**Background**
University groups studying grasping and prosthetics need an adult-size, five-finger robotic right hand that works on a robot arm or a bench stand. It must handle things as fragile as a potato chip and also grip firmly. We expect to build ten a year. It is a premium instrument: performance and repairability matter more than cost. The maker is a small instrument workshop with general machine tools, and has outside suppliers for sheet metal, castings, mouldings, printed parts, coatings and electronics.

**Goals**
- Each digit bends at three joints, each by at least 80°. The thumb also swings at least 100° across the palm.
- The digits adapt to an object's shape without the user commanding every joint.
- Thumb and index hold a potato chip at about 0.3 N, and can pinch with at least 5 N.
- Each straight digit carries 0.3 kg at its tip.
- The hand reports every finger joint's angle and each digit's gripping effort over RS-485.
- A stop on the hand cuts motor power, and the grip stays closed. A trapped finger can then be freed by hand.
- Digits and drives can be repaired with ordinary tools.

**Constraints**
- Hand: at most 220 mm from wrist mount to middle fingertip, with a palm at most 105 mm wide.
- Whole unit, drives included: at most 450 mm long, 110 mm across anything behind the wrist (loose cables aside) and 1.4 kg.
- Arm interface: ISO 9409-1-50-4-M6, with four M6 threads on a 50 mm circle, a 6 mm dowel and a 63 mm centring rim.
- Supply: 12 V, 36 W.
- Loads: 70 N pressed into the palm, and a 50 N sideways knock on a fingertip.
- Dry indoor laboratory. Gripping surfaces are soft, and users' fingers are kept out of moving drives.

## Design

**What the fingertip asks for**

I start at the tip, because everything behind it follows. A 0.3 kg payload is 3 N. I give the finger links of 45 and 27 mm, with the load 18 mm beyond the last pin. The three joints then need 3 × 90 = 270, 3 × 45 = 135 and 3 × 18 = 54 N mm, plus the return springs and the links' own weight. The thumb's swing axis lies another 18 mm back, so it needs 3 × 108 = 324 N mm.

The digits have to adapt to an object, which settles how many motors I use. One motor per joint means sixteen. Fifteen flexion gearmotors of 57 g would weigh 855 g, well over half the mass limit, and software would have to do the adapting. I use one tendon per digit instead. It passes once round a pulley at each joint and ends in the fingertip, and torsion springs open the joints. When an object stops one link, the tendon goes on closing those beyond it. Five motors flex the digits and a sixth swings the thumb.

**Sharing one pull between three joints**

The pulley radii decide how a pinch behaves. The fingertip's levers in a pinch are about 83, 41 and 16 mm, so I choose tendon radii of 8.7, 3.9 and 1.6 mm. The outer two are slightly under their share. A hard pinch therefore lays those joints on their straight stops and doesn't curl the tip away.

I rate the tendon at 70 N and end a closing move at 75 N. With the payload, the middle joint is the most demanding: (135 + 12 + 5) / 3.9 = 39 N. In a pinch the knuckle gives (70 × 8.7 − 49) / 83 = 6.7 N and the middle joint (70 × 3.9 − 25) / 41 = 6.0 N.

A full fist takes up (8.7 + 3.9 + 1.6) × π/2 = 22.3 mm of tendon. I allow 28 mm of travel, to cover stretch, bedding and creep.

The cord is 0.5 mm UHMWPE braid with a strength of 450 N. It bends round the 1.6 mm radius at the tip, where steel wire would tire.

**Where five motors can live**

I first try the palm. Five 17 mm motors side by side take 85 mm of width. A 55 mm motor, a 14 mm coupling, an 18 mm slider and 28 mm of travel stack to 115 mm. The length limit leaves about 120 mm behind the fingers, so nothing remains for the thumb drive, the sensors or the tendons' bends. The motors go into a forearm pack, and lined sheaths carry the tendons past the wrist.

In the pack the five drives stand in a ring of 20.5 mm radius. Neighbouring axes are 24.1 mm apart, which leaves 7 mm between motors. Three round plates are joined by columns: the lowest carries the controller, the middle one the motors and the upper one the screws' bearings.

Sheath friction counts. At a coefficient of 0.1, the thumb's 275° of bends pass e^(−0.48) = 62 % of the pull. Its slider therefore needs 113 N at the rating, and about 142 N at cut-off with the pulleys' losses included.

A drum of 5 mm radius would need 0.57 N m for 113 N, and a brake as well. An M4 screw with 0.7 mm lead needs 142 × 1.77 × tan 13.4° = 60 N mm at a thread friction of 0.15, with a little more for the guide rod. The 33:1 gearmotor gives 100. The thread's lead angle is 3.6°, below its friction angle, so the grip stays closed without current. A 1.5 mm hex socket in each screw's upper end, reached from the open wrist, lets a trapped finger go.

The tendon pulls 7.5 mm to one side of the screw. That moment, 142 × 7.5 = 1,065 N mm, goes into an 18 mm sleeve on a ground 3 mm rod, so the thread is spared. A 623 bearing in the upper plate takes the thrust, and is too small for it: for so small a ball bearing handbooks allow a quarter of the static rating, here about 200 N, and the screws pull with 101 N for a finger and 142 N for the thumb. Each screw needs a thrust bearing, whose room at the 5 mm plate has to be worked out, and which then has to be tested. The coupling is tightened on the motor shaft only after that bearing is seated, so the pull bypasses the gearhead.

**A thumb that may be knocked**

The thumb's axis rises at 50° toward the little finger. Its 14 mm, 546:1 gearmotor lies obliquely in the palm and gives 600 N mm against the payload's 324. I estimate that a rated index pinch asks about 420.

A knock must not overload those gears. The thumb carrier's slit heel grips the shaft under disc springs and is set to slip at 0.8 N m, which is about 7 N at the tip. Two Hall switches let the swing find its zero again afterwards.

**Materials for ten hands**

At this volume I avoid hard tooling. The knuckles and phalanges are milled or turned from 7075, because their joints leave thin walls: only 0.8 mm stands between spring pocket and pulley slot. The palm frame is 7075 too. The larger plates, columns and wrist posts are 6061. Joint pins are 420 stainless in phosphor bronze bushes, and the pulleys are nickel silver.

The palm's curved shells are printed in PA12 with 1.5 mm walls, and don't carry the digits. The finger covers are silicone from simple moulds, stretched nearly 5 % over the links. Two rolled aluminium sheets guard the screws and sliders, and five small bent ones close the motor plate's notches.

Motors, bearings, clips, dowels, connectors and sensors are bought.

**Feeling the grip**

A ring magnet and a Hall chip read each of the fifteen flexion joints. In every fingertip the tendon ends on a steel leaf 5 mm wide and 1.5 mm thick, loaded 4.2 mm from its root. At 75 N that gives 75 × 4.2 / 1.875 = 168 MPa at its root, well inside spring steel's range, and about 104 MPa under the gauge. This gauge ends a closing move wherever the digit lands.

Sensor leads run in grooves under the silicone and cross each joint in a loose bow over the pin's end. They meet at a board in the palm. The thumb's sheath loops outside the palm to allow its swing, and two grey cables run outside from palm to pack.

**Building it and getting back in**

The pack goes together from the arm adapter upward. Frame, knuckles and thumb drive follow. I seat the sheaths and thread the tendons while the palm is open, close the front shell, then pin on the digits. Their leads plug in from behind before the back shell goes on. With the guards off, each tendon's adjuster points out between a column and the next drive, where a socket reaches it.

**Check against the brief**

- Joint travel: met, 90° at each joint on its own and 120° of thumb swing. Closed together on nothing, the digits meet the palm before their stops.
- Adapting to shape: met in principle, to be tested on objects.
- Chip at 0.3 N: to be tested. I estimate 5 to 7 N in the tendons, and the pinch's stability margin is narrow. It has to be worked out over the spread of spring preload and friction.
- Pinch of 5 N: about 6 N by the levers, before pulley friction; to be tested.
- 0.3 kg per digit: met by torque with the palm up, at 39 N of the 70 N rating. Missed with the palm down, where the knuckle's spring has 22 N mm against the load's 270 and the digit folds. I have to ask the buyer whether that position counts; it would take a second tendon to hold the digit open. The thumb's swing has 600 N mm for 324.
- Angles and effort over RS-485: every flexion joint and tendon has its sensor, and the supply socket carries the link. The electronics are to be tested.
- Stop and hold: met for flexion, missed for the thumb's swing, which has no brake and can yield. The shell ends too close behind its motor for one, so the thumb's shaft needs a wrap-spring no-back, which holds without current and whose room between the bearings has to be worked out. The carrier's clutch still lets a hand push the thumb aside.
- Release by hand: provided for. The effort of turning the gearhead backward is to be tested. The hex key sits in a printed clip on the wrist post next to the stop, because a trapped user can't go and look for one.
- Repair: met for the mechanical pieces, with screws, clips and hex keys. A digit's sensors are potted on one lead, so its three links are replaced as a set.
- Size: met. The hand is 197 mm long, the palm 93 mm wide, the whole 396 mm long and the forearm 99 mm across its screw heads.
- Mass: met on an estimate of 1.13 kg. Even 0.15 kg more would pass.
- Arm interface: met, with four 6.6 mm holes on a 50 mm circle, a 6 mm dowel hole and a 63 mm recess.
- Supply: met. The bridges are limited to 2.79 A, or 33.5 W, and the electronics take about 1 W.
- 70 N on the palm: to be tested on the printed skin.
- 50 N side knock: to be tested. The fork is only 0.5 mm thick under the fingertip's sensor pocket. The knuckle takes the most, 50 × 90 = 4,500 N mm, and the stress in its 0.8 mm floor has to be worked out first.
- Dry laboratory: met, and no seals are needed.
- Soft grip: met on the digits, with silicone on every link; missed on the palm, whose printed skin is hard. The front shell needs a silicone pad, to be tried against a full fist. Its outline and thickness have to be worked out, because the curled fingertips and the thumb's swing pass close over that shell.
- Guarding: met from the side. The motor bay below is open and has to be tried with a finger probe. A slim fingertip would enter the 15 mm notches in the motor plate above it, so a bent cover under each limit board's screws leaves only a 2.4 mm slot for the lead. Windows of 11 mm would let one in too and save only 5 g, so that plate has none.
- Cost: not costed.

Two more weaknesses stay open. A full fist takes 22.3 / 3.5 = 6.4 s, because I spent motor speed on force. The brief sets no speed, so the buyer must say whether this will do. And I estimate that about 45 N on the straight thumb's tip, pushing along the swing axis, reaches its small bearings' static rating. That is less than the 50 N knock, so they must stand further apart than 11 mm or be larger.

The model that follows doesn't have four changes named above yet: the no-back on the thumb's shaft, that shaft's stronger bearings, the screws' thrust bearings and the pad on the palm. All four hold up the release.

design.py (build123d, millimetres) builds the pieces and their assembly, and ends with product, the parts list, where each made piece names the folder of its shop programs. Part 1 of 3:

FILE: design.py
"""Five-finger tendon-driven research hand, right, on its forearm drive pack: sixteen joints, six motors."""

import functools
import math
from bisect import bisect
from collections import namedtuple
from itertools import accumulate

from build123d import *


# ---------------------------------------------------------------- fits
PRESS = 0.02  # a pressed shaft over its hole
BEARING_PRESS = 0.006  # m5 or N7, at a miniature bearing's tight ring
SLIP = 0.02  # what is located but must come off by hand
RUN = 0.03  # a running shaft under its hole
SIDE_PLAY = 0.1
LEAD_IN = 0.3
PITCH = {1.6: 0.35, 2: 0.4, 2.5: 0.45, 3: 0.5, 4: 0.7, 8: 0.75}
CLEAR = {1.6: 1.8, 2: 2.4, 2.5: 2.9, 3: 3.4, 6: 6.6}
SINK_D = 6.72  # ISO 10642 M3

# ---------------------------------------------------------------- digits
# In a link, x runs toward the tip, y along the pins and z to the back of the hand.
# root: pin to the stop faces; cheek, top: half width over the inner cheeks, and their height; track: the tendon's plane; pulley: its radius; rim: the pulley's.
# The pulleys stand nearly as a pinch's levers do, 83 : 41 : 16. The outer two are just under their share, so a hard pinch lays their joints on the straight stops.
Hinge = namedtuple("Hinge", "root cheek top pin track pulley rim spring")
# Music wire EN 10270-1 DH, stress relieved; none sees more than 1250 MPa with its joint shut.
# coil and preload: mean diameter and degrees, with the joint straight; dip: the leg's slope under the next link's roof; hub: the arbor in the pocket
Spring = namedtuple("Spring", "name wire coil turns preload leg dip tail hub")
# 22 N mm straight and 49 shut, against the 18 N mm that a level digit weighs
KNUCKLE_SPRING = Spring("Knuckle", wire=0.75, coil=11.6, turns=5, preload=74, leg=8.5, dip=5, tail=5.5, hub=9.2)
# 12 N mm straight and 25 shut, against 5 N mm
FINGER_SPRING = Spring("Finger", wire=0.6, coil=9.6, turns=5, preload=80, leg=8, dip=0, tail=4, hub=7.6)
# 5.3 N mm straight and 13 shut, against 1.3 N mm
TIP_SPRING = Spring("Tip", wire=0.5, coil=8, turns=5, preload=62, leg=8, dip=0, tail=4, hub=5.9)
INDEX_TIP_SPRING = TIP_SPRING._replace(preload=30)  # 2.6 N mm straight and 10 shut: this tip curls early, to face the thumb
MCP = Hinge(root=7.3, cheek=5, top=7, pin=2.5, track=-1.5, pulley=8.7, rim=9.1, spring=KNUCKLE_SPRING)
# the spring's cheek is wider than its fellow, to hold five turns over a sound floor
PIP = Hinge(root=6, cheek=4.6, top=6, pin=2.5, track=-1.1, pulley=3.9, rim=5, spring=FINGER_SPRING)
DIP = Hinge(root=5.3, cheek=4.4, top=5.2, pin=2, track=-0.7, pulley=1.6, rim=3.2, spring=TIP_SPRING)
HINGES = (MCP, PIP, DIP)
PROXIMAL_L, MIDDLE_L, DOME_X = 45, 27, 18
LINK_L = (PROXIMAL_L, MIDDLE_L, DOME_X)
FINGER_D, FINGER_FLAT = 16, 7
DISTAL_D, DISTAL_FLAT, EAR_R, EAR_UNDER = 15, 6.3, 4.5, 3.4
FORK_BACK, FORK_BEVEL, FORK_ROUND = 6, 4.2, 7
NECK = 9  # the inner cheeks' pin stands this far out of the body
EAR_ROOM = 5  # the same beside the distal ears
SLOT_W, RIM_GAP = 1.9, 0.3
RIM_NOTCH_X, RIM_NOTCH_W = MCP.root + RIM_GAP, SLOT_W + 2 * SIDE_PLAY  # in the proximal phalanx's roof, for the knuckle pulley's rim
PULLEY_W, GROOVE_W = 1.8, 1.1
TENDON_D, SHEATH_D = 0.5, 1.3  # pre-stretched UHMWPE braid, 450 N, in a PTFE-lined sheath of wound flat wire
PIN_HEAD, PIN_HEAD_H, PIN_END = 1, 0.7, 1.3  # the head stands so far round the shank
CLIPS = {2.5: (1.9, 4.5, 0.5), 2: (1.5, 4, 0.4)}  # DIN 6799, by the pin: groove, outside, thickness
BUSH_D, BUSH_L, BUSH_EDGE = 3.5, 2.5, 0.15
TAIL_W, COIL_GAP, COIL_ROOM = 1.6, 0.01, 0.3  # room round the coil of a straight joint; the free spring drops in too
FLOOR_T, POCKET_MOUTH = 0.8, 1.5  # the floor between spring pocket and pulley slot carries the hub
RING_D, RING_T = 8, 1  # angle magnet, bonded with its neutral line under the sensor at half flexion
# SOT-23: body, and the widest span over its legs. It is potted in epoxy, with its 100 nF, in an anodised pocket
HALL, HALL_SPAN, HALL_LEG, HALL_LEG_PITCH = (1.4, 2.9, 1.1), 2.64, (0.4, 0.15), 1.9
HALL_POCKET, HALL_CORNER, HALL_DEPTH, HALL_X = (3.8, 4.4), 0.8, 1.3, 4.5
KEEPER_D, KEEPER_L, KEEPER_BACK, KEEPER_SPOT = 1.5, 8, 11, 2.5
KEEPER_Z = {PIP: -6.3, DIP: -5.9}  # under the taut tendon and clear of it
CHANNEL_BACK, CHANNEL_R, CHANNEL_SIDE, DISTAL_CHANNEL = 13.5, 2.1, 4.9, 10.5
# x from and to, z from and to: the hollows in the phalanges' sides
PROXIMAL_HOLLOW, MIDDLE_HOLLOW, HOLLOW_FLOOR = (10.5, 33, -3.5, 4.5), (9, 19.5, -3.5, 4.3), 4.2
WAY_Z = -1.1  # floor of the tendon's way
LEAF_X, LEAF_T, LEAF_W, LEAF_Z, LEAF_CORNER = 13, 1.5, 5, (-4.8, 4.2), 0.5  # tension cantilever
LEAF_HOLE, LEAF_EYE = 1, -3
WINDOW_X, WINDOW_Z = (12, 20.5), (-5.2, 1.2)
GAUGE, GAUGE_Z = (2.6, 3, 0.6), -0.4
FERRULE_D, FERRULE_L = 1.8, 3  # the cord is knotted behind it
DIGIT_LEADS = (1.2, 1, 0.9, 0.8)  # round leads of six, five, four and three stranded AWG 32 cores
PROXIMAL_SLEEVE_D, PROXIMAL_SLEEVE_X = 19.4, (7.5, PROXIMAL_L - NECK)
MIDDLE_SLEEVE_D, MIDDLE_SLEEVE_X, SLEEVE_MITRE = 18, (6.2, 21.8), 4
SLEEVE_EDGE, STRETCH = 0.3, 0.7  # a bore is moulded so much under its link all round, nearly 5 %
SLEEVE_KEY, KEY_ROOM, LEAD_GROOVE = 0.5, 0.3, (1.4, 1)  # a pad that sits in the link's hollow, and the lead's way
TENDON_GROOVE_Z, TENDON_GROOVE_L = -8.4, 13  # in the proximal sleeve's bore, where the tendon comes off the knuckle pulley
CAP_GROOVE_X, CAP_GROOVE = (8.5, 10.5), 0.4  # round the distal phalanx, for a bead in the cap
VENT_R, VENT_H, VENT_BACK, VENT_ANGLES = 0.7, 0.4, 2.6, (0, 90, 270)  # the mould's vent pips on the sleeves
SLEEVE_SEAM = (0.3, 0.1)  # the parting line round the middle sleeve
CAP_D, CAP_LIP_X, COLLAR_D, COLLAR_X = 18, 10.5, 16.8, 3.7
CAP_BEAD, NUB_R, NUB_H = 0.12, 1.8, 0.4  # the bead over the dome, and the nub at its apex
COLLAR_NOTCH = [(3, -2.8), (5, -4.8), (9.3, -4.8), (9.3, -10), (3, -10)]  # room for the middle sleeve

# knuckle and thumb carrier
KNUCKLE_NECK, KNUCKLE_HEAD, KNUCKLE_L, KNUCKLE_SLANT = 9.5, 15, 30, 15
TANG_T, TANG_SUNK, TANG_SCREWS, TANG_DOWEL = 6.2, 1.2, (-18.5, -27.5), -23  # the tang lies in a slot of the frame
TANG_ROOM = 0.1  # a side: the dowel places the tang, and the slot only clocks it
KEEPER_ANGLE, LUG_X, LUG_TOP = 128, (-7.9, -4.4), 9.5  # a pin close over the knuckle pulley's rim keeps a slack tendon in
DOWEL_D, DOWEL_L, DOWEL_HOLE = 2.5, 8, 4.5
SEAT_D, SEAT_L, SEAT_MOUTH, TENDON_HOLE = 1.4, 2.5, 0.5, 0.85
CARRIER_R, CARRIER_HEEL, CARRIER_TOP, CARRIER_HUB, CARRIER_STEP, CARRIER_SLANT, CARRIER_MAGNET_R = 18, 8.2, 4.4, 2.5, 8.5, 30, 5.5

# x, z: the knuckle pin over the flange; fan: lean toward the thumb; pose: the three joints' flexion as drawn; bay: its drive
Digit = namedtuple("Digit", "x z fan pose bay")
DIGITS = {
    "index": Digit(24, 83.5, 6, (44, 12, 38), 342),
    "middle": Digit(3, 98, 1, (88, 88, 26), 54),
    "ring": Digit(-17.3, 91, -2, (84, 84, 62), 126),
    "little": Digit(-38.5, 80, -8, (88, 88, 84), 198),
    "thumb": Digit(20, 20.5, 0, (12, 12, 12), 270),  # x, z: the carrier on the opposition axis
}
FINGERS = ("index", "middle", "ring", "little")
FLEXION = 90
# The fingers are pinned on in this order, each from the side where the next knuckle is lower
PINNING, PINNED_FROM_THUMB_SIDE = ("middle", "ring", "little", "index"), ("middle", "index")
KNUCKLE_Y, THUMB_Y = 6, -6
THUMB_RISE, THUMB_SWING, THUMB_RANGE = 50, 61, 120

# ---------------------------------------------------------------- thumb drive, along its axis from the carrier
B686, B623 = (6, 8.2, 13, 5), (3, 5.2, 10, 4)  # bore, inner ring, outside, width
SHAFT_D, SHAFT_TIP, SHAFT_COLLAR_D, SHAFT_SOCKET, SHAFT_PILOT = 6, -6.2, 8, 10, (2.8, 10.5)
# The carrier's slit heel grips the greased shaft under three nested disc springs. It is set to slip at the gearhead's peak, so a knock only turns the thumb.
CARRIER_SCREW_AT, DISC_SPRINGS = (-CARRIER_R - 5.2, 1), (6, 3.2, 0.94)  # x and z in the carrier; outside, bore, fitted height (1.05 free)
CIRCLIP_GROOVE, CIRCLIP_SLOT, CIRCLIP_T, CIRCLIP_AT = 5.7, 0.8, 0.7, -CARRIER_TOP - 0.9  # DIN 471 6 x 0.7
CIRCLIP_BACK, CIRCLIP_LUG, CIRCLIP_GAP, CIRCLIP_EYE = 1.3, (2.4, 2.7), 1.5, 1.2
BLOCK_FROM, BLOCK_NOSE, BLOCK_TO, BLOCK_R, BLOCK_EAR, BLOCK_BACK, BLOCK_FOOT_W = 3, 7.5, 30, 8.5, 12.5, 6.5, 8
BLOCK_BORE, BLOCK_SCREWS, BLOCK_DOWEL, BLOCK_TAP, BLOCK_BLEND = 10, (11.5, 26), 18.75, 6, 5.5
THUMB_BEARINGS, BEARING_SHIM = (5, 16), (10, 0.5)  # the shaft's collar holds them apart; the gearhead shuts them in, over a shim
SHAFT_SHOULDER, SHAFT_END = (z + B686[3] for z in THUMB_BEARINGS)
# Between the bearings the shaft swells to a hub. A plate in its notch is screwed down on the whole width of the motor shaft's flat.
HUB_D, HUB_SPAN, HUB_NOTCH = 12, (SHAFT_SHOULDER + 0.5, THUMB_BEARINGS[1] - 0.5), 0.8
NOTCH_SPAN = (HUB_SPAN[0] - SIDE_PLAY, HUB_SPAN[1] + SIDE_PLAY)
HUB_PLATE, HUB_PLATE_R, HUB_SCREWS, HUB_SCREW_Z = (3.8, 9.4, 2), 1, (-2.8, 2.8), THUMB_BEARINGS[1] - 2.5
CLAMP_SLIT, CLAMP_SCREW_X, CLAMP_SINK = 1.6, 9.6, (4.2, 2.2)
THUMB_MOTOR_AT = SHAFT_END + BEARING_SHIM[1]
THUMB_HEAD_D, THUMB_HEAD_L, THUMB_MOTOR_D, THUMB_MOTOR_L, THUMB_ENCODER = 14, 27, 12, 48, (10, 4)
THUMB_OUT_D, THUMB_OUT_L, THUMB_OUT_FLAT = 3, 10, 1
SWING_TORQUE, SWING_PEAK = 0.6, 0.8  # N m; at the rated pull a pinch asks 0.42; a three-finger grip ends on the thumb's gauge, at about 0.5
LIMIT_R, MAGNET_D, MAGNET_SEAT, MAGNET_T = 6.6, 2, 2.05, 1
SWING_TRIP = 12  # a Hall switch trips so many degrees before the magnet faces it
SWING_MAGNET = 208  # on the carrier, so the swing finds its zero again after a slip
LIMIT_ANGLES = (SWING_MAGNET + SWING_TRIP, SWING_MAGNET - THUMB_RANGE - SWING_TRIP)

# ---------------------------------------------------------------- drive pack
PACK_D, COLUMN_D, COLUMN_R, COLUMN_ANGLES = 94, 7, 41, (18, 90, 162, 234, 306)
ADAPTER_T, BASE_T, LOWER_L, MOTOR_PLATE_T, UPPER_L, DECK_T = 7, 4, 75, 4, 65, 5
POST_L, POST_R, POST_ANGLES = 35, 29, (45, 135, 225, 315)
# The key for the screws' release sits in a clip on the post next to the stop: across flats, long and short arm
HEX_KEY, KEY_BEND, KEY_AT, KEY_SEAT, KEY_CLIP_R, KEY_CLIP_H = (1.5, 45, 14), 2.5, 5.5, 1.7, 5, 8
STUD_IN, END_TAP, TOMMY_HOLE = 6, 8, 2.5
SPIGOT_D, SPIGOT_L, SPIGOT_SEAT = 5, 1.5, 1.8  # the upper columns line the deck up with the motor plate
GUARD_T, GUARD_ARC, GUARD_SKIRT, GUARD_SIDES = 0.4, 178, 1, (0, 180)
GUARD_H = GUARD_SKIRT + MOTOR_PLATE_T + UPPER_L + DECK_T
GUARD_HOLE, GUARD_SCREW_ANGLE, GUARD_TAP = 2.6, 75, 5.3
GUARD_CORNER, GUARD_EDGE = 1, 0.2  # the corners are cut round and the outer edge is brushed round, for the hand
FLANGE_D, FLANGE_T, EDGE = 70, 4, 0.4
BASE_TOP = ADAPTER_T + BASE_T
MOTOR_Z = BASE_TOP + LOWER_L
DECK_Z = MOTOR_Z + MOTOR_PLATE_T + UPPER_L
FLANGE_Z = DECK_Z + DECK_T + POST_L
WRIST_Z = FLANGE_Z + FLANGE_T
# The tool's side of ISO 9409-1-50-4-M6: clearance holes, a 6 H7 dowel hole, and a 63 H7 recess that centres on the flange's rim
ARM_PCD, ARM_RIM, ARM_RECESS, ARM_DOWEL, ARM_HEAD_ROOM = 50, 63, 2, 6, 12
ADAPTER_D, ADAPTER_BORE, ADAPTER_SPIGOT, ADAPTER_EAR, ADAPTER_BLEND, ADAPTER_SCREW_R = 69, 33, (37, 2), 10, 6.5, 42
# one bay: x runs outward from the lead screw
BAY_R, TENDON_X, ROD_X, LIMIT_X = 20.5, -7.5, 7.5, 13.5
MOTOR_D, MOTOR_L, GEARHEAD_D, GEARHEAD_L, PILOT_D, PILOT_H, MOTOR_PCD, MOTOR_TAP = 17, 55, 16, 21, 8, 1, 13, 4.5
OUT_D, OUT_L, OUT_FLAT = 3, 12, 1
COUPLING_D, COUPLING_L, COUPLING_SCREWS = 8, 14, (3.5, 10.5)
COUPLING_Z = MOTOR_Z + MOTOR_PLATE_T + 1
SCREW_D, LEAD, JOURNAL_L = 4, 0.7, 6.5
RELEASE_L, RELEASE_KEY, RELEASE_DEPTH, RELEASE_PILOT, CENTRE_R = 4.8, 1.53, 2, (1.55, 2.6), 1  # socket for a 1.5 mm hex key
SCREW_Z = COUPLING_Z + COUPLING_L
THREAD_L = DECK_Z - SCREW_Z
# The slider is a nut with a long sleeve on the guide rod, which takes the tendon's moment, and a spur for the adjuster.
SLIDER_END, SLIDER_W, SLIDER_H, SLIDER_R, SLIDER_SLEEVE_X, SLIDER_SLEEVE_H = 11, 6, 7, 2.1, 4.7, 18
SLIDER_OPEN_Z = DECK_Z - 1.5 - SLIDER_SLEEVE_H  # with the digit straight
# The cord turns round a pin into the spur, which points at the gap between a column and the next bay: a socket reaches it from outside.
SPUR_ANGLE, SPUR_SPAN, SPUR_TAP, ADJUSTER_Z = 72, (-2.2, 12.5), 7, 3
TURN_PIN_D, TURN_HOLE = 2.5, 3.8
TURN_R = (TURN_PIN_D + TENDON_D) / 2
STROKE = 28  # a full fist takes up 22.3 mm; 3 more are for stretch at full pull, the rest for bedding and creep
PULL, PEAK_PULL, SLIDER_SPEED = 70, 75, 3.5  # N in the tendon behind its sheath, rated and where its gauge ends a closing move; mm/s
SPRING_SHUT = 49  # N mm of the knuckle's torque go into its spring
SLIDER_TRIP = 2.2  # a Hall switch trips so far before the magnet faces it
ROD_D, ROD_L, ROD_SEAT = 3, 70, 2.5
ADJUSTER_L, ADJUSTER_HEAD, ADJUSTER_OUT, ADJUSTER_BORE, ADJUSTER_RELIEF = 10.5, (4, 2.5), 5.5, 1.4, (2.3, 1.5)
LOCK_NUT = (5.5, 2.4)
GUIDE_D, GUIDE_L, GUIDE_HEAD, GUIDE_MOUTH = 3, 4, (5.5, 1), 0.4
SHEATH_HOLE, SHEATH_HOLES = 2.5, {"index": (13, 1), "middle": (2.5, 4.5), "ring": (-6, 4.5), "little": (-10, -3)}  # in the flange
SWITCH_AT, SOCKET_AT, PANEL_THREAD = (37, 1), (-39, 0), 8
KNOB_D, KNOB_H, SOCKET_D, SOCKET_H, PANEL_DEPTH = 13, 10, 15, 8, 16
# Pockets in the deck's underside and windows in the base plate, between the bays and round the rim: size, then radius and angles
DECK_POCKETS, DECK_POCKET_DEPTH = [((10, 22), 38.5, (54, 126)), ((10, 15), 38.5, (208, 270, 332))], 3.5
DECK_HOLLOWS = [(16, 0, (0,)), (13, 27, (18, 90, 162))]
BASE_WINDOWS = [(10, 39, range(0, 360, 36))]
WIRE_HOLE, GROMMET_BORE, GROMMET_LIP, PLATE_BORE = 6, 4, 1, 22

# ---------------------------------------------------------------- boards
BOARD_T, BOARD_HOLE, SPACER_D = 1.6, 2.7, 5
LIMIT_W, LIMIT_L, LIMIT_PLUG, LIMIT_HOLE, LIMIT_SCREWS = 11, 60, 16, 2.2, ((-2.7, 3), (2.7, 3))
LIMIT_NOTCH, LIMIT_NOTCH_R, LIMIT_TAP = 15, 1.6, 4.2  # a limit board is screwed to the floor of a notch in the motor plate
COVER_W, COVER_T, COVER_UP, COVER_DROP, COVER_OUT, COVER_SLOT = 14, 0.8, 5, 0.6, 10.5, (2.4, 7)  # keeps fingers out of the notch; the slot is the lead's way
CONTROLLER_D, CONTROLLER_LIFT, CONTROLLER_SCREW_R, CONTROLLER_SCREW_ANGLES = 73, 5, 32, (18, 90, 234, 306)
CONTROLLER_Z = BASE_TOP + CONTROLLER_LIFT
SENSOR_BOARD, SENSOR_AT, SENSOR_LIFT, SENSOR_SCREWS = (32, 29), (-26.5, 34.5), 3, ((-12.3, -10.8), (12.3, -10.8))
PLUG_W, PLUG_H, POWER_PLUG_W, POWER_PLUG_H = 2.9, 5, 5.8, 9.8  # JST SH and XH
# plugs: ways, then radius and angle on the controller, x and y on the sensor board; the digits' are on its back, in the frame's window
CONTROLLER_PLUGS = {
    **{f"{name} motor": (6, 31.5, digit.bay - 9) for name, digit in DIGITS.items()},
    **{f"{name} limits": (4, 31.5, digit.bay + 9) for name, digit in DIGITS.items()},
    "opposition": (6, 31.5, 168), "bus": (8, 24, 155),
}
POWER_PLUGS = {"supply": (4, 23, 234), "stop": (2, 23, 11.2)}  # unlike in their ways, so the two leads can't be swapped
SENSOR_PLUGS = {"little": (6, -10, 9.5), "ring": (6, 0, 9.5), "middle": (6, 10, 9.5), "index": (6, 10, -3.5),
                "thumb": (6, 0, -3.5), "limits": (4, -10, -3.5), "bus": (8, 0, -10.5)}

# ---------------------------------------------------------------- palm; x and z from the middle of the flange's top
FRAME_Y, FRAME_T, FOOT_T, FOOT_H = KNUCKLE_Y + TANG_T - TANG_SUNK, 4, 7, 9
FRAME_BACK = FRAME_Y + FRAME_T
FOOT_Y, FOOT_SCREWS, FOOT_DOWELS, FOOT_TAP = FRAME_BACK - FOOT_T / 2, (-14, 0, 14), (-7, 7), 7
FRAME_OUTLINE = [(-19, 0), (18, 0), (18, 10), (22, 16), (22, 41), (37, 55), (37, 63), (31, 70), (11, 72), (9.6, 85), (-5.5, 85),
                 (-8, 78), (-25.5, 78), (-28, 68.3), (-45, 66.2), (-45, 20), (-30, 18), (-19, 10)]
FRAME_WINDOWS = [(-41.5, -11, 27.5, 47), (-9, 11, 13, 22), (-9, 3, 50, 61)]
FRAME_CORNER = 3.5
# z, left, right, front, back, how full the section is in front and behind
PALM = [(-12, -30, 29, -20, 19, 3, 3), (3, -31, 28.5, -20, 19, 3, 3), (10, -39.5, 28, -20, 19.5, 3, 4), (17, -49, 28, -20, 20, 3, 5),
        (26, -49, 28, -19.7, 20.5, 3, 6), (39, -49, 28.5, -18, 21, 3, 6), (48, -48.5, 38, -16.5, 21, 3, 6), (57, -48.5, 44, -15.5, 21, 3, 6),
        (70, -48, 43, -15, 21, 3, 6), (86, -47, 41, -13, 20.5, 3, 6), (108, -46, 38, -11, 19.5, 3, 6)]
PALM_WIDEST, SHELL_SEAM, SEAM_GAP, SHELL_WALL, CREST_Y = 4, 9, 0.3, 1.5, 16.2
PALM_TOP = [(-55, 67), (-31, 70.8), (-27, 80.3), (-9.5, 80.8), (-6, 87.7), (11.5, 87.5), (13.5, 74.2), (31, 72.3), (50, 64)]
CREST_TOP = [(-55, 84.5), (-39, 87), (-31.5, 90.5), (-28, 99), (-15, 103.3), (0.5, 105.5), (20, 103.3), (31, 99), (38, 69), (50, 64)]
CREST_ROUND = 6
FOOT_RIM, FOOT_RIM_H, FOOT_RIM_NOTCH = (-31.7, 29.2, -20.7, 19.7, 3, 3), 2.2, 6.1  # the band round the shells' foot, notched at the flange screws
SHELL_SCREWS, BOSS_D, BOSS_PILOT, BOSS_PILOT_L, BOSS_SEAT = [(9, 60), (32, 59), (-25.5, 55), (-17, 13)], 5.6, 1.7, 9, 1.8
BOSS_HOLE, BOSS_SINK = 2.7, 5
KNUCKLE_GAP, KNUCKLE_LEAD_GAP = (-5.4, 5.4, -7.8, 6.8), (-7, -4.5, 5, 11)  # the opening round a knuckle, and for its lead
THUMB_GAP, THUMB_GAP_W, THUMB_GAP_SILL = (-9.8, 9.4), 9.4, 4  # the opening that the carrier swings in
TONGUE_Y, TONGUE_Z, TONGUE_PAD, TONGUE_PAD_Z = -2, (10, 43), (23.5, 30, 4.1, 17), (8, 40)
HEEL_SWEEP, HEEL_ROOM = math.hypot(CARRIER_HEEL, MCP.cheek), 1.7  # the pad is relieved round the carrier's heel, which can't nip the thumb's lead
SHELL_FLOOR, SHELL_FLOOR_T = [(-40, -30), (40, -30), (40, 8), (19.5, 8), (19.5, -7, 4), (-40, -7)], 2.5
SHEATH_NOTCH = (10, 7)  # room for the thumb's sheath as it circles the axis
LEAD_EXIT, LEAD_EXIT_SIZE = (-33, SHELL_SEAM, 5.5), (7, 3.4)
LEAD_D, TIE_W, TIE_T, TIE_HEAD, TIE_INSIDE, TIE_Z = 2.4, 2.5, 1, 4.4, 7.5, 56  # the grey cables and their ties

CHIP_OUTLINE = [(0.5, -22), (11, -18.5), (16, -7), (13, 6.5), (7, 18), (-1, 22), (-11.5, 16.5), (-16, 5), (-18, -4), (-13, -17)]
CHIP_AT, CHIP_LEAN, CHIP_T, CHIP_CURL, CHIP_AWAY = (31.5, -79.2, 101.7), 24, 1.2, 60, 70


# ================================================================ sketches and features
def polar(r, angle):
    return r * math.cos(math.radians(angle)), r * math.sin(math.radians(angle))


def side(y, x=0):
    """The x-z plane at y, with its origin at x; it faces -y."""
    return Plane((x, y, 0), (1, 0, 0), (0, -1, 0))


def level(z):
    return Plane.XY.offset(z)


def outline(plane, corners):
    """A closed outline; a corner with a third number is rounded to that radius."""
    area = sum(a[0] * b[1] - a[1] * b[0] for a, b in zip(corners, [*corners[1:], corners[0]]))
    with BuildSketch(plane) as sketch:
        Polygon(*[c[:2] for c in corners[::1 if area > 0 else -1]], align=None)
        for x, y, radius in (c for c in corners if len(c) > 2 and c[2]):
            fillet(sketch.vertices().sort_by_distance((x, y, 0))[0], radius)
    return sketch.sketch


def oblong(plane, x0, x1, y0, y1, radius=0):
    return outline(plane, [(x0, y0, radius), (x1, y0, radius), (x1, y1, radius), (x0, y1, radius)])


def discs(plane, d, centres=((0, 0),)):
    with BuildSketch(plane) as sketch:
        with Locations(*centres):
            Circle(d / 2)
    return sketch.sketch


def slots(plane, size, places):
    """Round-ended slots, size[0] wide and size[1] long, each across its radius, at (radius, angle)."""
    with BuildSketch(plane) as sketch:
        for radius, angle in places:
            with Locations(polar(radius, angle)):
                SlotOverall(size[1], size[0], rotation=angle + 90)
    return sketch.sketch


def hexagon(plane, across):
    with BuildSketch(plane) as sketch:
        RegularPolygon(across / 2, 6, major_radius=False, rotation=30)
    return sketch.sketch


def turned(profile):
    """Revolves corners (radius, z) about z."""
    revolve(outline(Plane.XZ, profile), Axis.Z)


def cut(sketch, depth, both=False):
    extrude(sketch, amount=depth, both=both, mode=Mode.SUBTRACT)


def hole(at, along, d, depth, lead_in=0):
    """A hole from the point at, with a chamfer at its mouth."""
    mouth = Plane(at, z_dir=along)
    cut(discs(mouth, d), depth)
    if lead_in:
        with Locations(mouth):
            Cone(d / 2 + lead_in, d / 2, lead_in, align=(Align.CENTER, Align.CENTER, Align.MIN), mode=Mode.SUBTRACT)


def tube(d, bore, length, edge=0):
    with BuildPart() as part:
        extrude(discs(Plane.XY, d), amount=length)
        if edge:
            chamfer(part.edges().filter_by(GeomType.CIRCLE), edge)
        if bore:
            cut(discs(Plane.XY, bore), length)
    return part.part


def brick(x, y, z):
    with BuildPart() as part:
        extrude(oblong(Plane.XY, -x / 2, x / 2, -y / 2, y / 2), amount=z)
    return part.part


# ================================================================ finger links
def coil_top(spring):
    """The outside radius of the coil with its joint straight; its tail presses on a face at this height."""
    return (spring.coil + spring.wire) / 2


def roof(hinge):
    """Height of the next link's channel, where the spring's leg presses."""
    along, down = polar(1, hinge.spring.dip)
    return (coil_top(hinge.spring) - hinge.root * down) / along


def pocket_floor(hinge):
    return hinge.track + SLOT_W / 2 + FLOOR_T


def cheek_corners(hinge, x, back, lug=True):
    """An inner cheek round the pin at x. Its front is the stop at 0 degrees, its underside the stop at 90."""
    top = hinge.top
    return [(x - back, -hinge.root), (x + hinge.root, -hinge.root, hinge.root + 1), (x + hinge.root, top, 0 if lug else top - 1.2), (x - back, top)]


def spring_pocket(hinge, x):
    """Room for the coil round its hub, a channel for the tail, and an open front for the moving leg."""
    spring, wall, out = hinge.spring, coil_top(hinge.spring) + COIL_ROOM, hinge.root + 2
    with BuildSketch(side(pocket_floor(hinge), x)) as sketch:
        Circle(wall)
        Polygon((0, 0), (POCKET_MOUTH, 0), (POCKET_MOUTH, -out), (out, -out), (out, wall), (0, wall), align=None)
        with Locations((-spring.tail / 2, coil_top(spring) - TAIL_W / 2)):
            SlotCenterToCenter(spring.tail, TAIL_W)
        Circle(spring.hub / 2, mode=Mode.SUBTRACT)
    return sketch.sketch


def hall_pocket(plane):
    return oblong(plane, HALL_X - HALL_POCKET[0] / 2, HALL_X + HALL_POCKET[0] / 2, -HALL_POCKET[1] / 2, HALL_POCKET[1] / 2, HALL_CORNER)


def channel(hinge, to):
    """Hollows a link from the palm's side, for the tendon and the spring's leg."""
    return oblong(level(roof(hinge)), 0, to, hinge.track - SLOT_W / 2 - SIDE_PLAY, min(hinge.cheek + SIDE_PLAY, CHANNEL_SIDE), CHANNEL_R)


def inner_cheeks(hinge, x):
    """Pulley slot, spring pocket, magnet seat and bush seats round the pin at x."""
    cut(oblong(side(hinge.track, x), -hinge.rim - RIM_GAP, FINGER_D, -FINGER_D, FINGER_D), SLOT_W / 2, both=True)
    cut(spring_pocket(hinge, x), -FINGER_FLAT)
    hole((x, -hinge.cheek, 0), (0, 1, 0), RING_D + 0.1, RING_T + 0.05)
    cut(discs(side(0, x), BUSH_D), FINGER_D, both=True)


def outer_fork(hinge, flat, flat_to, channel_to):
    """Side flats, fork, channel, pin hole and Hall pocket."""
    gap = hinge.cheek + SIDE_PLAY
    for way in (1, -1):
        cut(oblong(side(way * flat), -FINGER_D, flat_to, -FINGER_D, FINGER_D), -way * FINGER_D)
    cut(oblong(side(0), -FINGER_D, hinge.root, -FINGER_D, FINGER_D), gap, both=True)
    cut(channel(hinge, channel_to), -FINGER_D)
    hole((0, -flat, 0), (0, 1, 0), hinge.pin, 2 * flat, LEAD_IN)
    cut(hall_pocket(side(-flat)), -HALL_DEPTH)


def phalanx_corners(hinge, length, lug):
    """A phalanx seen from the side: bevelled fork, round body, inner cheek."""
    r = FINGER_D / 2 + 0.5
    fork = [(-FORK_BACK + r - FORK_BEVEL, r), (-FORK_BACK, FORK_BEVEL), (-FORK_BACK, -r, FORK_ROUND)]
    return [*fork, (length - NECK, -r), *cheek_corners(hinge, length, NECK, lug), (length - NECK, r)]


def phalanx(near, far, length, shoulder, hollow, two_lugs):
    keeper = (length - KEEPER_BACK, KEEPER_Z[far])
    with BuildPart() as part:
        extrude(discs(Plane.YZ.offset(-FORK_BACK), FINGER_D), amount=FORK_BACK + length + far.root)
        extrude(outline(side(0), phalanx_corners(far, length, True)), amount=FINGER_D, both=True, mode=Mode.INTERSECT)
        if not two_lugs:
            with BuildSketch(side(far.track)):
                add(oblong(Plane.XY, length, length + FINGER_D, 0, FINGER_D))
                add(outline(Plane.XY, phalanx_corners(far, length, False)), mode=Mode.SUBTRACT)
            extrude(amount=FINGER_D, mode=Mode.SUBTRACT)
        for way in (1, -1):
            cut(oblong(side(way * far.cheek, length), -shoulder, FINGER_D, -FINGER_D, FINGER_D), -way * FINGER_D)
        outer_fork(near, FINGER_FLAT, length, length - CHANNEL_BACK)
        if near == MCP:
            cut(oblong(side(MCP.track), 0, RIM_NOTCH_X, 0, FINGER_D), RIM_NOTCH_W / 2, both=True)
        inner_cheeks(far, length)
        cut(oblong(side(far.track), 0, length, -FINGER_D, WAY_Z), SLOT_W / 2, both=True)
        cut(discs(side(-KEEPER_L / 2), KEEPER_SPOT, [keeper]), FINGER_D)
        cut(discs(side(0), KEEPER_D, [keeper]), FINGER_D, both=True)
        cut(oblong(side(HOLLOW_FLOOR), *hollow, CHANNEL_R), FINGER_D)
    return part.part


def make_proximal_phalanx():
    return phalanx(MCP, PIP, PROXIMAL_L, NECK, PROXIMAL_HOLLOW, two_lugs=False)


def make_middle_phalanx():
    return phalanx(PIP, DIP, MIDDLE_L, EAR_ROOM, MIDDLE_HOLLOW, two_lugs=True)


def distal_corners():
    r, tip = DISTAL_D / 2 + 0.5, DOME_X + DISTAL_D
    return [(-EAR_R, EAR_R, EAR_R - 0.1), (-EAR_R, -EAR_UNDER, EAR_UNDER), (DIP.root, -EAR_UNDER, 1.6), (DIP.root, -r), (tip, -r), (tip, r), (DIP.root, r), (1, EAR_R)]


def sensor_window(plane):
    """Room for the tension leaf and the tendon's ferrule, with the slot that holds the leaf's root."""
    with BuildSketch(plane) as sketch:
        add(oblong(Plane.XY, *WINDOW_X, *WINDOW_Z, 0.8))
        with Locations((LEAF_X + LEAF_T / 2, LEAF_Z[1] / 2)):
            SlotCenterToCenter(LEAF_Z[1], LEAF_T + 0.08, rotation=90)
    return sketch.sketch


def make_distal_phalanx():
    r = DISTAL_D / 2
    with BuildPart() as part:
        revolve(grooved_end(-EAR_R, r), Axis.X)
        extrude(outline(side(0), distal_corners()), amount=FINGER_D, both=True, mode=Mode.INTERSECT)
        outer_fork(DIP, DISTAL_FLAT, DOME_X + r, DISTAL_CHANNEL)
        cut(oblong(side(0), 0, DOME_X + r, -FINGER_D, WAY_Z), SLOT_W / 2, both=True)
        cut(sensor_window(side(LEAF_W / 2)), FINGER_D)
    return part.part


def tendon_entry(slant, corner):
    """The tendon comes in square to a slanted face through the corner, on a tangent of the knuckle pulley: its seat, way and length."""
    way = Vector(math.cos(math.radians(slant)), 0, -math.sin(math.radians(slant)))
    tangent = Vector(way.Z * MCP.pulley, MCP.track, -way.X * MCP.pulley)
    length = (tangent - Vector(corner[0], 0, corner[1])).dot(way)
    return tangent - way * length, way, length


KEEPER_AT = polar(MCP.rim + RIM_GAP + KEEPER_D / 2, KEEPER_ANGLE)
KNUCKLE_ENTRY = tendon_entry(KNUCKLE_SLANT, (-KNUCKLE_HEAD, -MCP.root))
CARRIER_ENTRY = tendon_entry(90 - CARRIER_SLANT, (-KNUCKLE_NECK, MCP.top))


def head_corners():
    """The cheek of a knuckle or the thumb carrier, and the lug for its keeper pin."""
    return [*cheek_corners(MCP, 0, NECK)[1:3], (LUG_X[1] + 1.5, MCP.top, 1.6), (LUG_X[1], LUG_TOP, 1), (LUG_X[0], LUG_TOP, 1)]


def head(entry):
    seat, way, length = entry
    inner_cheeks(MCP, 0)
    cut(discs(side(0), KEEPER_D, [KEEPER_AT]), FINGER_D, both=True)
    hole(seat, way, SEAT_D, SEAT_L, SEAT_MOUTH)
    hole(seat, way, TENDON_HOLE, length)


def knuckle_corners():
    throat = MCP.root * math.tan(math.radians(KNUCKLE_SLANT)) - KNUCKLE_HEAD
    return [*head_corners(), (-KNUCKLE_NECK, TANG_T, 1.6), (-KNUCKLE_L, TANG_T), (-KNUCKLE_L, 0), (throat, 0, 1.6), (-KNUCKLE_HEAD, -MCP.root)]


def make_knuckle():
    with BuildPart() as part:
        extrude(outline(side(0), knuckle_corners()), amount=MCP.cheek, both=True)
        head(KNUCKLE_ENTRY)
        cut(discs(Plane.XY, 2.5, [(x, 0) for x in TANG_SCREWS]), TANG_T)
        hole((TANG_DOWEL, 0, TANG_T), (0, 0, -1), DOWEL_D + SLIP, TANG_T, LEAD_IN)
    return part.part


CARRIER_MAGNET = Vector(-CARRIER_R, 0, -CARRIER_HUB) + Vector(polar(CARRIER_MAGNET_R, -SWING_MAGNET))


def carrier_corners():
    heel, slant = -CARRIER_R - CARRIER_HEEL, (MCP.top - CARRIER_TOP) / math.tan(math.radians(CARRIER_SLANT))
    return [*head_corners(), (-KNUCKLE_NECK, MCP.top, 1.6), (-KNUCKLE_NECK - slant, CARRIER_TOP, 1.6), (heel, CARRIER_TOP, 1), (heel, -CARRIER_HUB),
            (-CARRIER_STEP, -CARRIER_HUB, 1.6), (-CARRIER_STEP, -MCP.root)]


def make_thumb_carrier():
    with BuildPart() as part:
        extrude(outline(side(0), carrier_corners()), amount=MCP.cheek, both=True)
        head(CARRIER_ENTRY)
        hole((-CARRIER_R, 0, -CARRIER_HUB), (0, 0, 1), SHAFT_D, CARRIER_HUB + CARRIER_TOP, LEAD_IN)
        cut(oblong(side(0), -2 * CARRIER_R, -CARRIER_R, -MCP.root, MCP.top), CLAMP_SLIT / 2, both=True)
        cut(discs(side(0), CLEAR[3], [CARRIER_SCREW_AT]), -MCP.cheek)
        cut(discs(side(0), 3, [CARRIER_SCREW_AT]), MCP.cheek)
        hole(CARRIER_MAGNET, (0, 0, 1), MAGNET_SEAT, MAGNET_T)
    return part.part


def pin_profile(hinge, flat):
    (groove, _, clip), r, rim, end = CLIPS[hinge.pin], (hinge.pin - RUN) / 2, hinge.pin / 2 + PIN_HEAD, 2 * flat + 0.05
    return [(0, -PIN_HEAD_H), (rim - 0.3, -PIN_HEAD_H), (rim, 0.3 - PIN_HEAD_H), (rim, 0), (r, 0),
            (r, end), (groove / 2, end), (groove / 2, end + clip + 0.1), (r, end + clip + 0.1),
            (r, end + PIN_END - LEAD_IN), (r - LEAD_IN, end + PIN_END), (0, end + PIN_END)]


def make_joint_pin(hinge=PIP, flat=FINGER_FLAT):
    with BuildPart() as part:
        turned(pin_profile(hinge, flat))
    return part.part


def make_tip_pin():
    return make_joint_pin(DIP, DISTAL_FLAT)


def make_bush(hinge=PIP):
    return tube(BUSH_D + PRESS, hinge.pin, BUSH_L, BUSH_EDGE)


def make_tip_bush():
    return make_bush(DIP)


def make_pulley(hinge):
    with BuildPart() as part:
        extrude(discs(Plane.XY, 2 * hinge.rim), amount=PULLEY_W / 2, both=True)
        revolve(oblong(Plane.XZ, hinge.pulley - TENDON_D / 2, hinge.rim + 1, -GROOVE_W / 2, GROOVE_W / 2), Axis.Z, mode=Mode.SUBTRACT)
        cut(discs(Plane.XY, hinge.pin), PULLEY_W, both=True)
    return part.part


def winding(spring, flexion):
    """Degrees of wire in the coil, and its mean radius: the same wire makes a smaller coil as the joint winds it up."""
    straight = 360 * spring.turns + spring.dip
    return straight + flexion, spring.coil / 2 * straight / (straight + flexion)


def spring_tips(spring, flexion):
    """The free ends of tail and leg, in the spring's own coordinates."""
    wound, r = winding(spring, flexion)
    return Vector(-spring.tail, -r, 0), Vector(spring.leg, -r, wound / 360 * (spring.wire + COIL_GAP)).rotate(Axis.Z, wound)


def make_spring(spring, flexion):
    """A torsion spring, as its joint winds it up."""
    (wound, r), (tail, leg), half = winding(spring, flexion), spring_tips(spring, flexion), spring.wire / 2 + COIL_GAP
    with BuildPart() as part:
        revolve(oblong(Plane.XZ, r - half, r + half, -half, leg.Z + half), Axis.Z)
        extrude(discs(Plane(tail, z_dir=(1, 0, 0)), spring.wire), amount=spring.tail)
        extrude(discs(Plane(leg, z_dir=(*polar(-1, wound), 0)), spring.wire), amount=spring.leg)
    return part.part


def make_tension_leaf():
    """A cantilever: x runs along it, z is its thickness."""
    with BuildPart() as part:
        extrude(oblong(Plane.XY, *LEAF_Z, -LEAF_W / 2, LEAF_W / 2, LEAF_CORNER), amount=LEAF_T)
        cut(discs(Plane.XY, LEAF_HOLE, [(LEAF_EYE, 0)]), LEAF_T)
    return part.part


# ================================================================ silicone
def finger_end(start, r):
    """Half section of a cylinder that ends in the fingertip's dome."""
    with BuildSketch() as sketch:
        with BuildLine():
            Polyline((DOME_X, r), (start, r), (start, 0), (DOME_X + r, 0))
            CenterArc((DOME_X, 0), r, 0, 90)
        make_face()
    return sketch.sketch


def grooved_end(start, r):
    """The same, with the groove that holds the cap."""
    with BuildSketch() as sketch:
        add(finger_end(start, r))
        add(oblong(Plane.XY, *CAP_GROOVE_X, r - CAP_GROOVE, r + 1), mode=Mode.SUBTRACT)
    return sketch.sketch


def between_flats(flat):
    extrude(oblong(side(0), -FINGER_D, PROXIMAL_L, -FINGER_D, FINGER_D), amount=flat - STRETCH / 2, both=True, mode=Mode.INTERSECT)


def lead_groove(flat, span):
    wide, high = LEAD_GROOVE
    extrude(oblong(Plane.YZ.offset(span[0]), -flat - high, 0, -wide / 2, wide / 2, 0.6), amount=span[1] - span[0])


def sleeve_core(span, hollow):
    """A sleeve's bore: the link's section, the pad that keys it in the link's hollow, and a groove for the sensor lead."""
    start, end = span
    pad = [edge + way * KEY_ROOM for edge, way in zip(hollow, (1, -1, 1, -1))]
    with BuildPart() as part:
        extrude(discs(Plane.YZ.offset(start), FINGER_D - STRETCH), amount=end - start)
        between_flats(FINGER_FLAT)
        cut(oblong(side(SLEEVE_KEY + STRETCH / 2 - FINGER_FLAT), *pad, CHANNEL_R), FINGER_D)
        lead_groove(FINGER_FLAT, (start, end))
    return part.part


def proximal_core():
    """The same, with a groove for the tendon."""
    with BuildPart() as part:
        add(sleeve_core(PROXIMAL_SLEEVE_X, PROXIMAL_HOLLOW))
        mouth = Plane.YZ.offset(PROXIMAL_SLEEVE_X[0])
        extrude(oblong(mouth, MCP.track - SLOT_W / 2, MCP.track + SLOT_W / 2, TENDON_GROOVE_Z, 0, 0.6), amount=TENDON_GROOVE_L)
    return part.part


def cap_core():
    with BuildPart() as part:
        revolve(grooved_end(0, (DISTAL_D - STRETCH) / 2), Axis.X)
        between_flats(DISTAL_FLAT)
        lead_groove(DISTAL_FLAT, (0, LEAF_X + LEAF_T))
        extrude(hall_pocket(side(0)), amount=DISTAL_FLAT)
    return part.part


def sleeve_mitre(span, d, mitred):
    """mitred: the end that is cut back on the palm's side."""
    way, low = 1 if mitred else -1, -d / 2 - 1
    end = span[mitred] + way
    return outline(side(0), [(end, low), (end, low + SLEEVE_MITRE + 2), (end - way * (SLEEVE_MITRE + 2), low)])


def sleeve(span, d, core, mitred, vents):
    """vents: x, and the angle from the back."""
    revolve(outline(Plane.XY, [(span[0], 0), (span[1], 0), (span[1], d / 2, SLEEVE_EDGE), (span[0], d / 2, SLEEVE_EDGE)]), Axis.X)
    with Locations(*[Rot(angle, 0, 0) * Pos(x, 0, d / 2 + VENT_H - VENT_R) for x, angle in vents]):
        Sphere(VENT_R)
    add(core, mode=Mode.SUBTRACT)
    cut(sleeve_mitre(span, d, mitred), FINGER_D, both=True)


def make_proximal_sleeve():
    with BuildPart() as part:
        sleeve(PROXIMAL_SLEEVE_X, PROXIMAL_SLEEVE_D, proximal_core(), 0, [(PROXIMAL_SLEEVE_X[1] - VENT_BACK, angle) for angle in VENT_ANGLES])
    return part.part


def make_middle_sleeve():
    (start, end), (wide, high) = MIDDLE_SLEEVE_X, SLEEVE_SEAM
    with BuildPart() as part:
        extrude(discs(Plane.YZ.offset((start + end) / 2), MIDDLE_SLEEVE_D + 2 * high), amount=wide / 2, both=True)
        sleeve(MIDDLE_SLEEVE_X, MIDDLE_SLEEVE_D, sleeve_core(MIDDLE_SLEEVE_X, MIDDLE_HOLLOW), 1, [(start + VENT_BACK, 0), (end - VENT_BACK, 0)])
    return part.part


def make_tip_cap():
    with BuildPart() as part:
        revolve(finger_end(CAP_LIP_X, CAP_D / 2), Axis.X)
        fillet(part.faces().sort_by(Axis.X)[0].edges(), SLEEVE_EDGE)
        bead = finger_end(CAP_LIP_X + SLEEVE_EDGE, CAP_D / 2 + CAP_BEAD)
        extrude(bead + bead.rotate(Axis.X, 180), amount=CAP_BEAD, both=True)
        with Locations((DOME_X + CAP_D / 2 + NUB_H - NUB_R, 0, 0)):
            Sphere(NUB_R)
        revolve(outline(Plane.XY, [(COLLAR_X, 0), (DOME_X, 0), (DOME_X, COLLAR_D / 2), (COLLAR_X, COLLAR_D / 2, SLEEVE_EDGE)]), Axis.X)
        add(cap_core(), mode=Mode.SUBTRACT)
        cut(outline(side(0), COLLAR_NOTCH), FINGER_D, both=True)
    return part.part


# ================================================================ where the digits stand, over the flange
THUMB_AXIS = Vector(-math.cos(math.radians(THUMB_RISE)), 0, math.sin(math.radians(THUMB_RISE)))
THUMB_OUT = Vector(THUMB_AXIS.Z, 0, -THUMB_AXIS.X)
# z up the opposition axis, x out along the flat thumb, y toward the frame
THUMB_PLANE = Plane((DIGITS["thumb"].x, THUMB_Y, DIGITS["thumb"].z), THUMB_OUT, THUMB_AXIS)


def knuckle_place(name):
    digit = DIGITS[name]
    if name == "thumb":
        return THUMB_PLANE.location * Rot(0, 0, -THUMB_SWING) * Rot(180, 0, 0) * Pos(CARRIER_R, 0, 0)
    return Pos(digit.x, KNUCKLE_Y, digit.z) * Rot(0, digit.fan, 0) * Plane((0, 0, 0), (0, 0, 1), (0, 1, 0)).location


def point(place, x=0, y=0, z=0):
    return (place * Pos(x, y, z)).position


def heading(place, x=0, y=0, z=0):
    return (point(place, x, y, z) - place.position).normalized()


def frame_holes(on_tang, on_block):
    """x and z of the frame's holes under the knuckles and the thumb block."""
    spots = [point(knuckle_place(name), x) for name in FINGERS for x in on_tang] + [point(THUMB_PLANE.location, z=z) for z in on_block]
    return [(p.X, p.Z) for p in spots]


FRAME_SCREWS, FRAME_DOWELS = frame_holes(TANG_SCREWS, BLOCK_SCREWS), frame_holes([TANG_DOWEL], [BLOCK_DOWEL])
SENSOR_POSTS = [(SENSOR_AT[0] + x, SENSOR_AT[1] + z) for x, z in SENSOR_SCREWS]


# ================================================================ palm
def frame_outline(plane):
    return outline(plane, [(x, z, FRAME_CORNER if z else 0) for x, z in FRAME_OUTLINE])


def tang_slot(name):
    place, half = knuckle_place(name), MCP.cheek + TANG_ROOM
    return oblong(Plane(place).offset(TANG_T), -KNUCKLE_L - CHANNEL_R, 1 - NECK, -half, half, CHANNEL_R)


def make_palm_frame():
    back = side(FRAME_BACK)
    with BuildPart() as part:
        extrude(frame_outline(back), amount=FOOT_T)
        cut(oblong(side(FRAME_Y), -60, 60, FOOT_H, 100), FOOT_T)
        for window in FRAME_WINDOWS:
            cut(oblong(back, *window, FRAME_CORNER), FRAME_T)
        for name in FINGERS:
            cut(tang_slot(name), -TANG_SUNK)
        for d, centres in ((CLEAR[2.5], FRAME_SCREWS), (DOWEL_D - PRESS, FRAME_DOWELS), (2.5, SENSOR_POSTS), (CLEAR[2], SHELL_SCREWS)):
            cut(discs(back, d, centres), FRAME_T)
        cut(discs(Plane.XY, 3, [(x, FOOT_Y) for x in FOOT_SCREWS]), FOOT_TAP)
        for x in FOOT_DOWELS:
            hole((x, FOOT_Y, 0), (0, 0, 1), DOWEL_D - PRESS, DOWEL_HOLE, LEAD_IN)
    return part.part

def palm_section(z, left, right, front, back, full_front, full_back):
    """Two half superellipses that meet at the palm's widest line."""
    middle, half, edges = (left + right) / 2, (right - left) / 2, []
    for deep, power in ((front - PALM_WIDEST, full_front), (back - PALM_WIDEST, full_back)):
        turns = [k * math.pi / 400 for k in range(401)]
        rise = [abs(math.sin(t)) ** (2 / power) if 0 < k < 400 else 0 for k, t in enumerate(turns)]
        fine = [Vector(middle + half * math.copysign(abs(math.cos(t)) ** (2 / power), math.cos(t)), PALM_WIDEST + deep * r, z) for t, r in zip(turns, rise)]
        run = [0, *accumulate((b - a).length for a, b in zip(fine, fine[1:]))]
        spots = [(bisect(run, s := run[-1] * k / 14) - 1, s) for k in range(1, 14)]
        points = [fine[0], *(fine[i] + (fine[i + 1] - fine[i]) * ((s - run[i]) / (run[i + 1] - run[i])) for i, s in spots), fine[-1]]
        ways = [Vector(0, way * deep, 0).normalized() * (run[-1] / 14) for way in (1, -1)]
        edges.append(Edge.make_spline(points, ways, parameters=list(range(15)), scale=False))
    return Wire(edges)


def even(rows, count=30):
    """Rows at even steps, on curves that pass through the given ones and never overshoot them."""
    steps = [math.hypot(b[0] - a[0], max(abs(v - u) for u, v in zip(a[1:5], b[1:5]))) for a, b in zip(rows, rows[1:])]
    rates = [[(v - u) / h for u, v in zip(a, b)] for a, b, h in zip(rows, rows[1:], steps)]
    slopes = [rates[0], *([2 * p * q / (p + q) if p * q > 0 else 0 for p, q in zip(a, b)] for a, b in zip(rates, rates[1:])), rates[-1]]
    out = []
    for i in range(count):
        s, k = i * sum(steps) / (count - 1), 0
        while k < len(steps) - 1 and s > steps[k]:
            s, k = s - steps[k], k + 1
        t, h = s / steps[k], steps[k]
        out.append([(1 + 2 * t) * (1 - t) ** 2 * a + t * (1 - t) ** 2 * h * p + t * t * (3 - 2 * t) * b + t * t * (t - 1) * h * q
                    for a, b, p, q in zip(rows[k], rows[k + 1], slopes[k], slopes[k + 1])])
    return out


@functools.cache
def palm_body(wall=0.0):
    """The palm's skin as one solid, or the room that lies a wall inside it."""
    rows = even(PALM)
    if wall:
        near = [(rows[max(k - 1, 0)], rows[min(k + 1, len(rows) - 1)]) for k in range(len(rows))]
        rows = [[r[0], *(r[i] + wall * math.hypot(1, (b[i] - a[i]) / (b[0] - a[0])) * (1 if i % 2 else -1) for i in range(1, 5)), *r[5:]]
                for r, (a, b) in zip(rows, near)]
        rows[0][0] -= 0.5
        rows[-1][0] += 0.5
    return Solid.make_loft([palm_section(*row) for row in rows])


@functools.cache
def palm_shell():
    """Both shells in one: the hollow skin, closed between the knuckles, with the crest that rises behind them."""
    inner_top = [(x + SHELL_WALL * (0.8 if x < 0 else -0.8), z - SHELL_WALL) for x, z in PALM_TOP]
    reach, gap = 45, THUMB_GAP_W
    far = Vector(reach, -gap).rotate(Axis.Z, -THUMB_RANGE)
    with BuildPart() as room:
        add(palm_body(SHELL_WALL))
        cut(outline(side(0), [*PALM_TOP, *inner_top[::-1]]), 40, both=True)
    with BuildPart() as rim:
        extrude(Face(palm_section(0, *FOOT_RIM)), amount=SEAM_GAP + FOOT_RIM_H, dir=(0, 0, 1))
        cut(discs(Plane.XY, FOOT_RIM_NOTCH, FRONT_POSTS), 2 * FOOT_RIM_H)
    with BuildPart() as part:
        add(palm_body())
        add(rim.part)
        add(room.part, mode=Mode.SUBTRACT)
        split(bisect_by=level(SEAM_GAP))
        cut(outline(side(CREST_Y), [*PALM_TOP, (50, 120), (-55, 120)]), 60)
        cut(outline(side(0), [CREST_TOP[0], *[(*c, CREST_ROUND) for c in CREST_TOP[1:-2]], (38, 69.5), (50, 65), (50, 120), (-55, 120)]), 40, both=True)
        swing = [(reach, gap), (-gap / math.tan(math.radians(THUMB_RANGE / 2)), gap), (far.X, far.Y), (reach, -reach)]
        with BuildPart(mode=Mode.SUBTRACT) as opening:
            extrude(outline(THUMB_PLANE.offset(THUMB_GAP[0]), swing), amount=THUMB_GAP[1] - THUMB_GAP[0])
            fillet(opening.edges(), 2.5)
            split(bisect_by=level(THUMB_GAP_SILL))
        cut(discs(THUMB_PLANE.offset(THUMB_GAP[0] + 1), SHEATH_NOTCH[0]), -SHEATH_NOTCH[1] - 1)
        for name in FINGERS:
            place = knuckle_place(name)
            for way in (KNUCKLE_GAP, KNUCKLE_LEAD_GAP):
                cut(oblong(Plane(point(place, -NECK), heading(place, y=1), heading(place, x=1)), *way, 0.5), -KNUCKLE_NECK / 2)
        cut(slots(Plane(LEAD_EXIT, (1, 0, -1), (1, 0, 1)), LEAD_EXIT_SIZE[::-1], [(0, 0)]), 6, both=True)
    return part.part


def behind_seam(gap):
    """All that belongs to the back shell; a tongue of it reaches forward to the thumb's opening."""
    with BuildPart() as part:
        extrude(oblong(side(SHELL_SEAM - gap), -60, 60, -20, 120), amount=-20)
        extrude(oblong(side(TONGUE_Y - gap), 0, 60, TONGUE_Z[0] - gap, TONGUE_Z[1] + gap), amount=-20)
    return part.part


def make_front_shell():
    with BuildPart() as bosses:
        extrude(discs(side(FRAME_Y), BOSS_D, SHELL_SCREWS), amount=40)
        extrude(outline(level(SEAM_GAP), SHELL_FLOOR), amount=SHELL_FLOOR_T)
        add(palm_body(SHELL_WALL / 2), mode=Mode.INTERSECT)
    with BuildPart() as part:
        add(palm_shell())
        add(behind_seam(SEAM_GAP / 2), mode=Mode.SUBTRACT)
        add(bosses.part)
        cut(discs(side(FRAME_Y), BOSS_PILOT, SHELL_SCREWS), BOSS_PILOT_L)
    return part.part


def make_back_shell():
    with BuildPart() as bosses:
        extrude(discs(side(FRAME_BACK), BOSS_D + 2, SHELL_SCREWS), amount=-20)
        extrude(oblong(level(TONGUE_PAD_Z[0]), *TONGUE_PAD), amount=TONGUE_PAD_Z[1] - TONGUE_PAD_Z[0])
        add(palm_body(SHELL_WALL / 2), mode=Mode.INTERSECT)
    with BuildPart() as part:
        add(palm_shell())
        add(bosses.part)
        add(behind_seam(-SEAM_GAP / 2), mode=Mode.INTERSECT)
        with BuildPart(mode=Mode.SUBTRACT) as relief:
            extrude(discs(THUMB_PLANE.offset(-CARRIER_TOP - HEEL_ROOM), 2 * (HEEL_SWEEP + HEEL_ROOM)), amount=CARRIER_TOP + CARRIER_HUB + 2 * HEEL_ROOM)
            fillet(relief.edges().filter_by(GeomType.CIRCLE), HEEL_ROOM)
        cut(discs(side(FRAME_BACK), BOSS_HOLE, SHELL_SCREWS), -20)
        cut(discs(side(FRAME_BACK + BOSS_SEAT), BOSS_SINK, SHELL_SCREWS), -20)
    return part.part


# ================================================================ thumb drive
BLOCK_FOOT = FRAME_Y - THUMB_Y
CLAMP_SCREW_Z = (THUMB_MOTOR_AT + CLAMP_SLIT + BLOCK_TO) / 2


def block_outline(plane):
    r, foot = BLOCK_R, BLOCK_FOOT_W / 2
    return outline(plane, [(-BLOCK_EAR, -r, 0.5), (r, -r, r), (r, BLOCK_BACK, 0.5), (foot, BLOCK_BACK + 3, BLOCK_BLEND), (foot, BLOCK_FOOT), (-foot, BLOCK_FOOT),
                           (-foot, BLOCK_BACK + 3, BLOCK_BLEND), (-BLOCK_EAR, BLOCK_BACK - 2, 0.5)])


def hall_notch(angle):
    """Open to both sides, in the lip of the block's nose."""
    return oblong(level(BLOCK_FROM).rotated((0, 0, angle)), SHAFT_D / 2, BLOCK_R + 1, -HALL_POCKET[1] / 2, HALL_POCKET[1] / 2)


def make_thumb_block():
    with BuildPart() as part:
        extrude(block_outline(level(BLOCK_NOSE)), amount=BLOCK_TO - BLOCK_NOSE)
        extrude(discs(level(BLOCK_FROM), 2 * BLOCK_R), amount=BLOCK_NOSE - BLOCK_FROM)
        cut(discs(level(BLOCK_FROM), BLOCK_BORE), BLOCK_TO)
        cut(discs(level(THUMB_BEARINGS[0]), B686[2] + SLIP), BLOCK_TO)
        hole((0, 0, BLOCK_TO), (0, 0, -1), THUMB_HEAD_D, BLOCK_TO - THUMB_MOTOR_AT, LEAD_IN)
        for angle in LIMIT_ANGLES:
            cut(hall_notch(angle), HALL_DEPTH)
        cut(oblong(level(THUMB_MOTOR_AT), -BLOCK_EAR - 1, 0, -CLAMP_SLIT / 2, CLAMP_SLIT / 2), BLOCK_TO)
        cut(oblong(level(THUMB_MOTOR_AT), -BLOCK_EAR - 1, BLOCK_EAR, -BLOCK_EAR, CLAMP_SLIT / 2), CLAMP_SLIT)
        hole((-CLAMP_SCREW_X, -BLOCK_R, CLAMP_SCREW_Z), (0, 1, 0), *CLAMP_SINK)
        hole((-CLAMP_SCREW_X, -BLOCK_R, CLAMP_SCREW_Z), (0, 1, 0), CLEAR[2], BLOCK_R)
        hole((-CLAMP_SCREW_X, 0, CLAMP_SCREW_Z), (0, 1, 0), 2, BLOCK_R)
        cut(discs(side(BLOCK_FOOT), 2.5, [(0, z) for z in BLOCK_SCREWS]), BLOCK_TAP)
        hole((0, BLOCK_FOOT, BLOCK_DOWEL), (0, -1, 0), DOWEL_D + SLIP, DOWEL_HOLE, LEAD_IN)
    return part.part


def shaft_steps():
    """From each end to the hub: the carrier's slip seat and a bearing's press seat; the other bearing's."""
    end, seat, collar, hub = (SHAFT_D - SLIP) / 2, (SHAFT_D + BEARING_PRESS) / 2, SHAFT_COLLAR_D / 2, HUB_D / 2
    return ([(end - LEAD_IN, SHAFT_TIP), (end, SHAFT_TIP + LEAD_IN), (end, THUMB_BEARINGS[0] - 0.5), (seat, THUMB_BEARINGS[0]),
             (seat, SHAFT_SHOULDER), (collar, SHAFT_SHOULDER), (collar, HUB_SPAN[0]), (hub, HUB_SPAN[0])],
            [(seat - LEAD_IN, SHAFT_END), (seat, SHAFT_END - LEAD_IN), (seat, THUMB_BEARINGS[1]), (collar, THUMB_BEARINGS[1]),
             (collar, HUB_SPAN[1]), (hub, HUB_SPAN[1])])
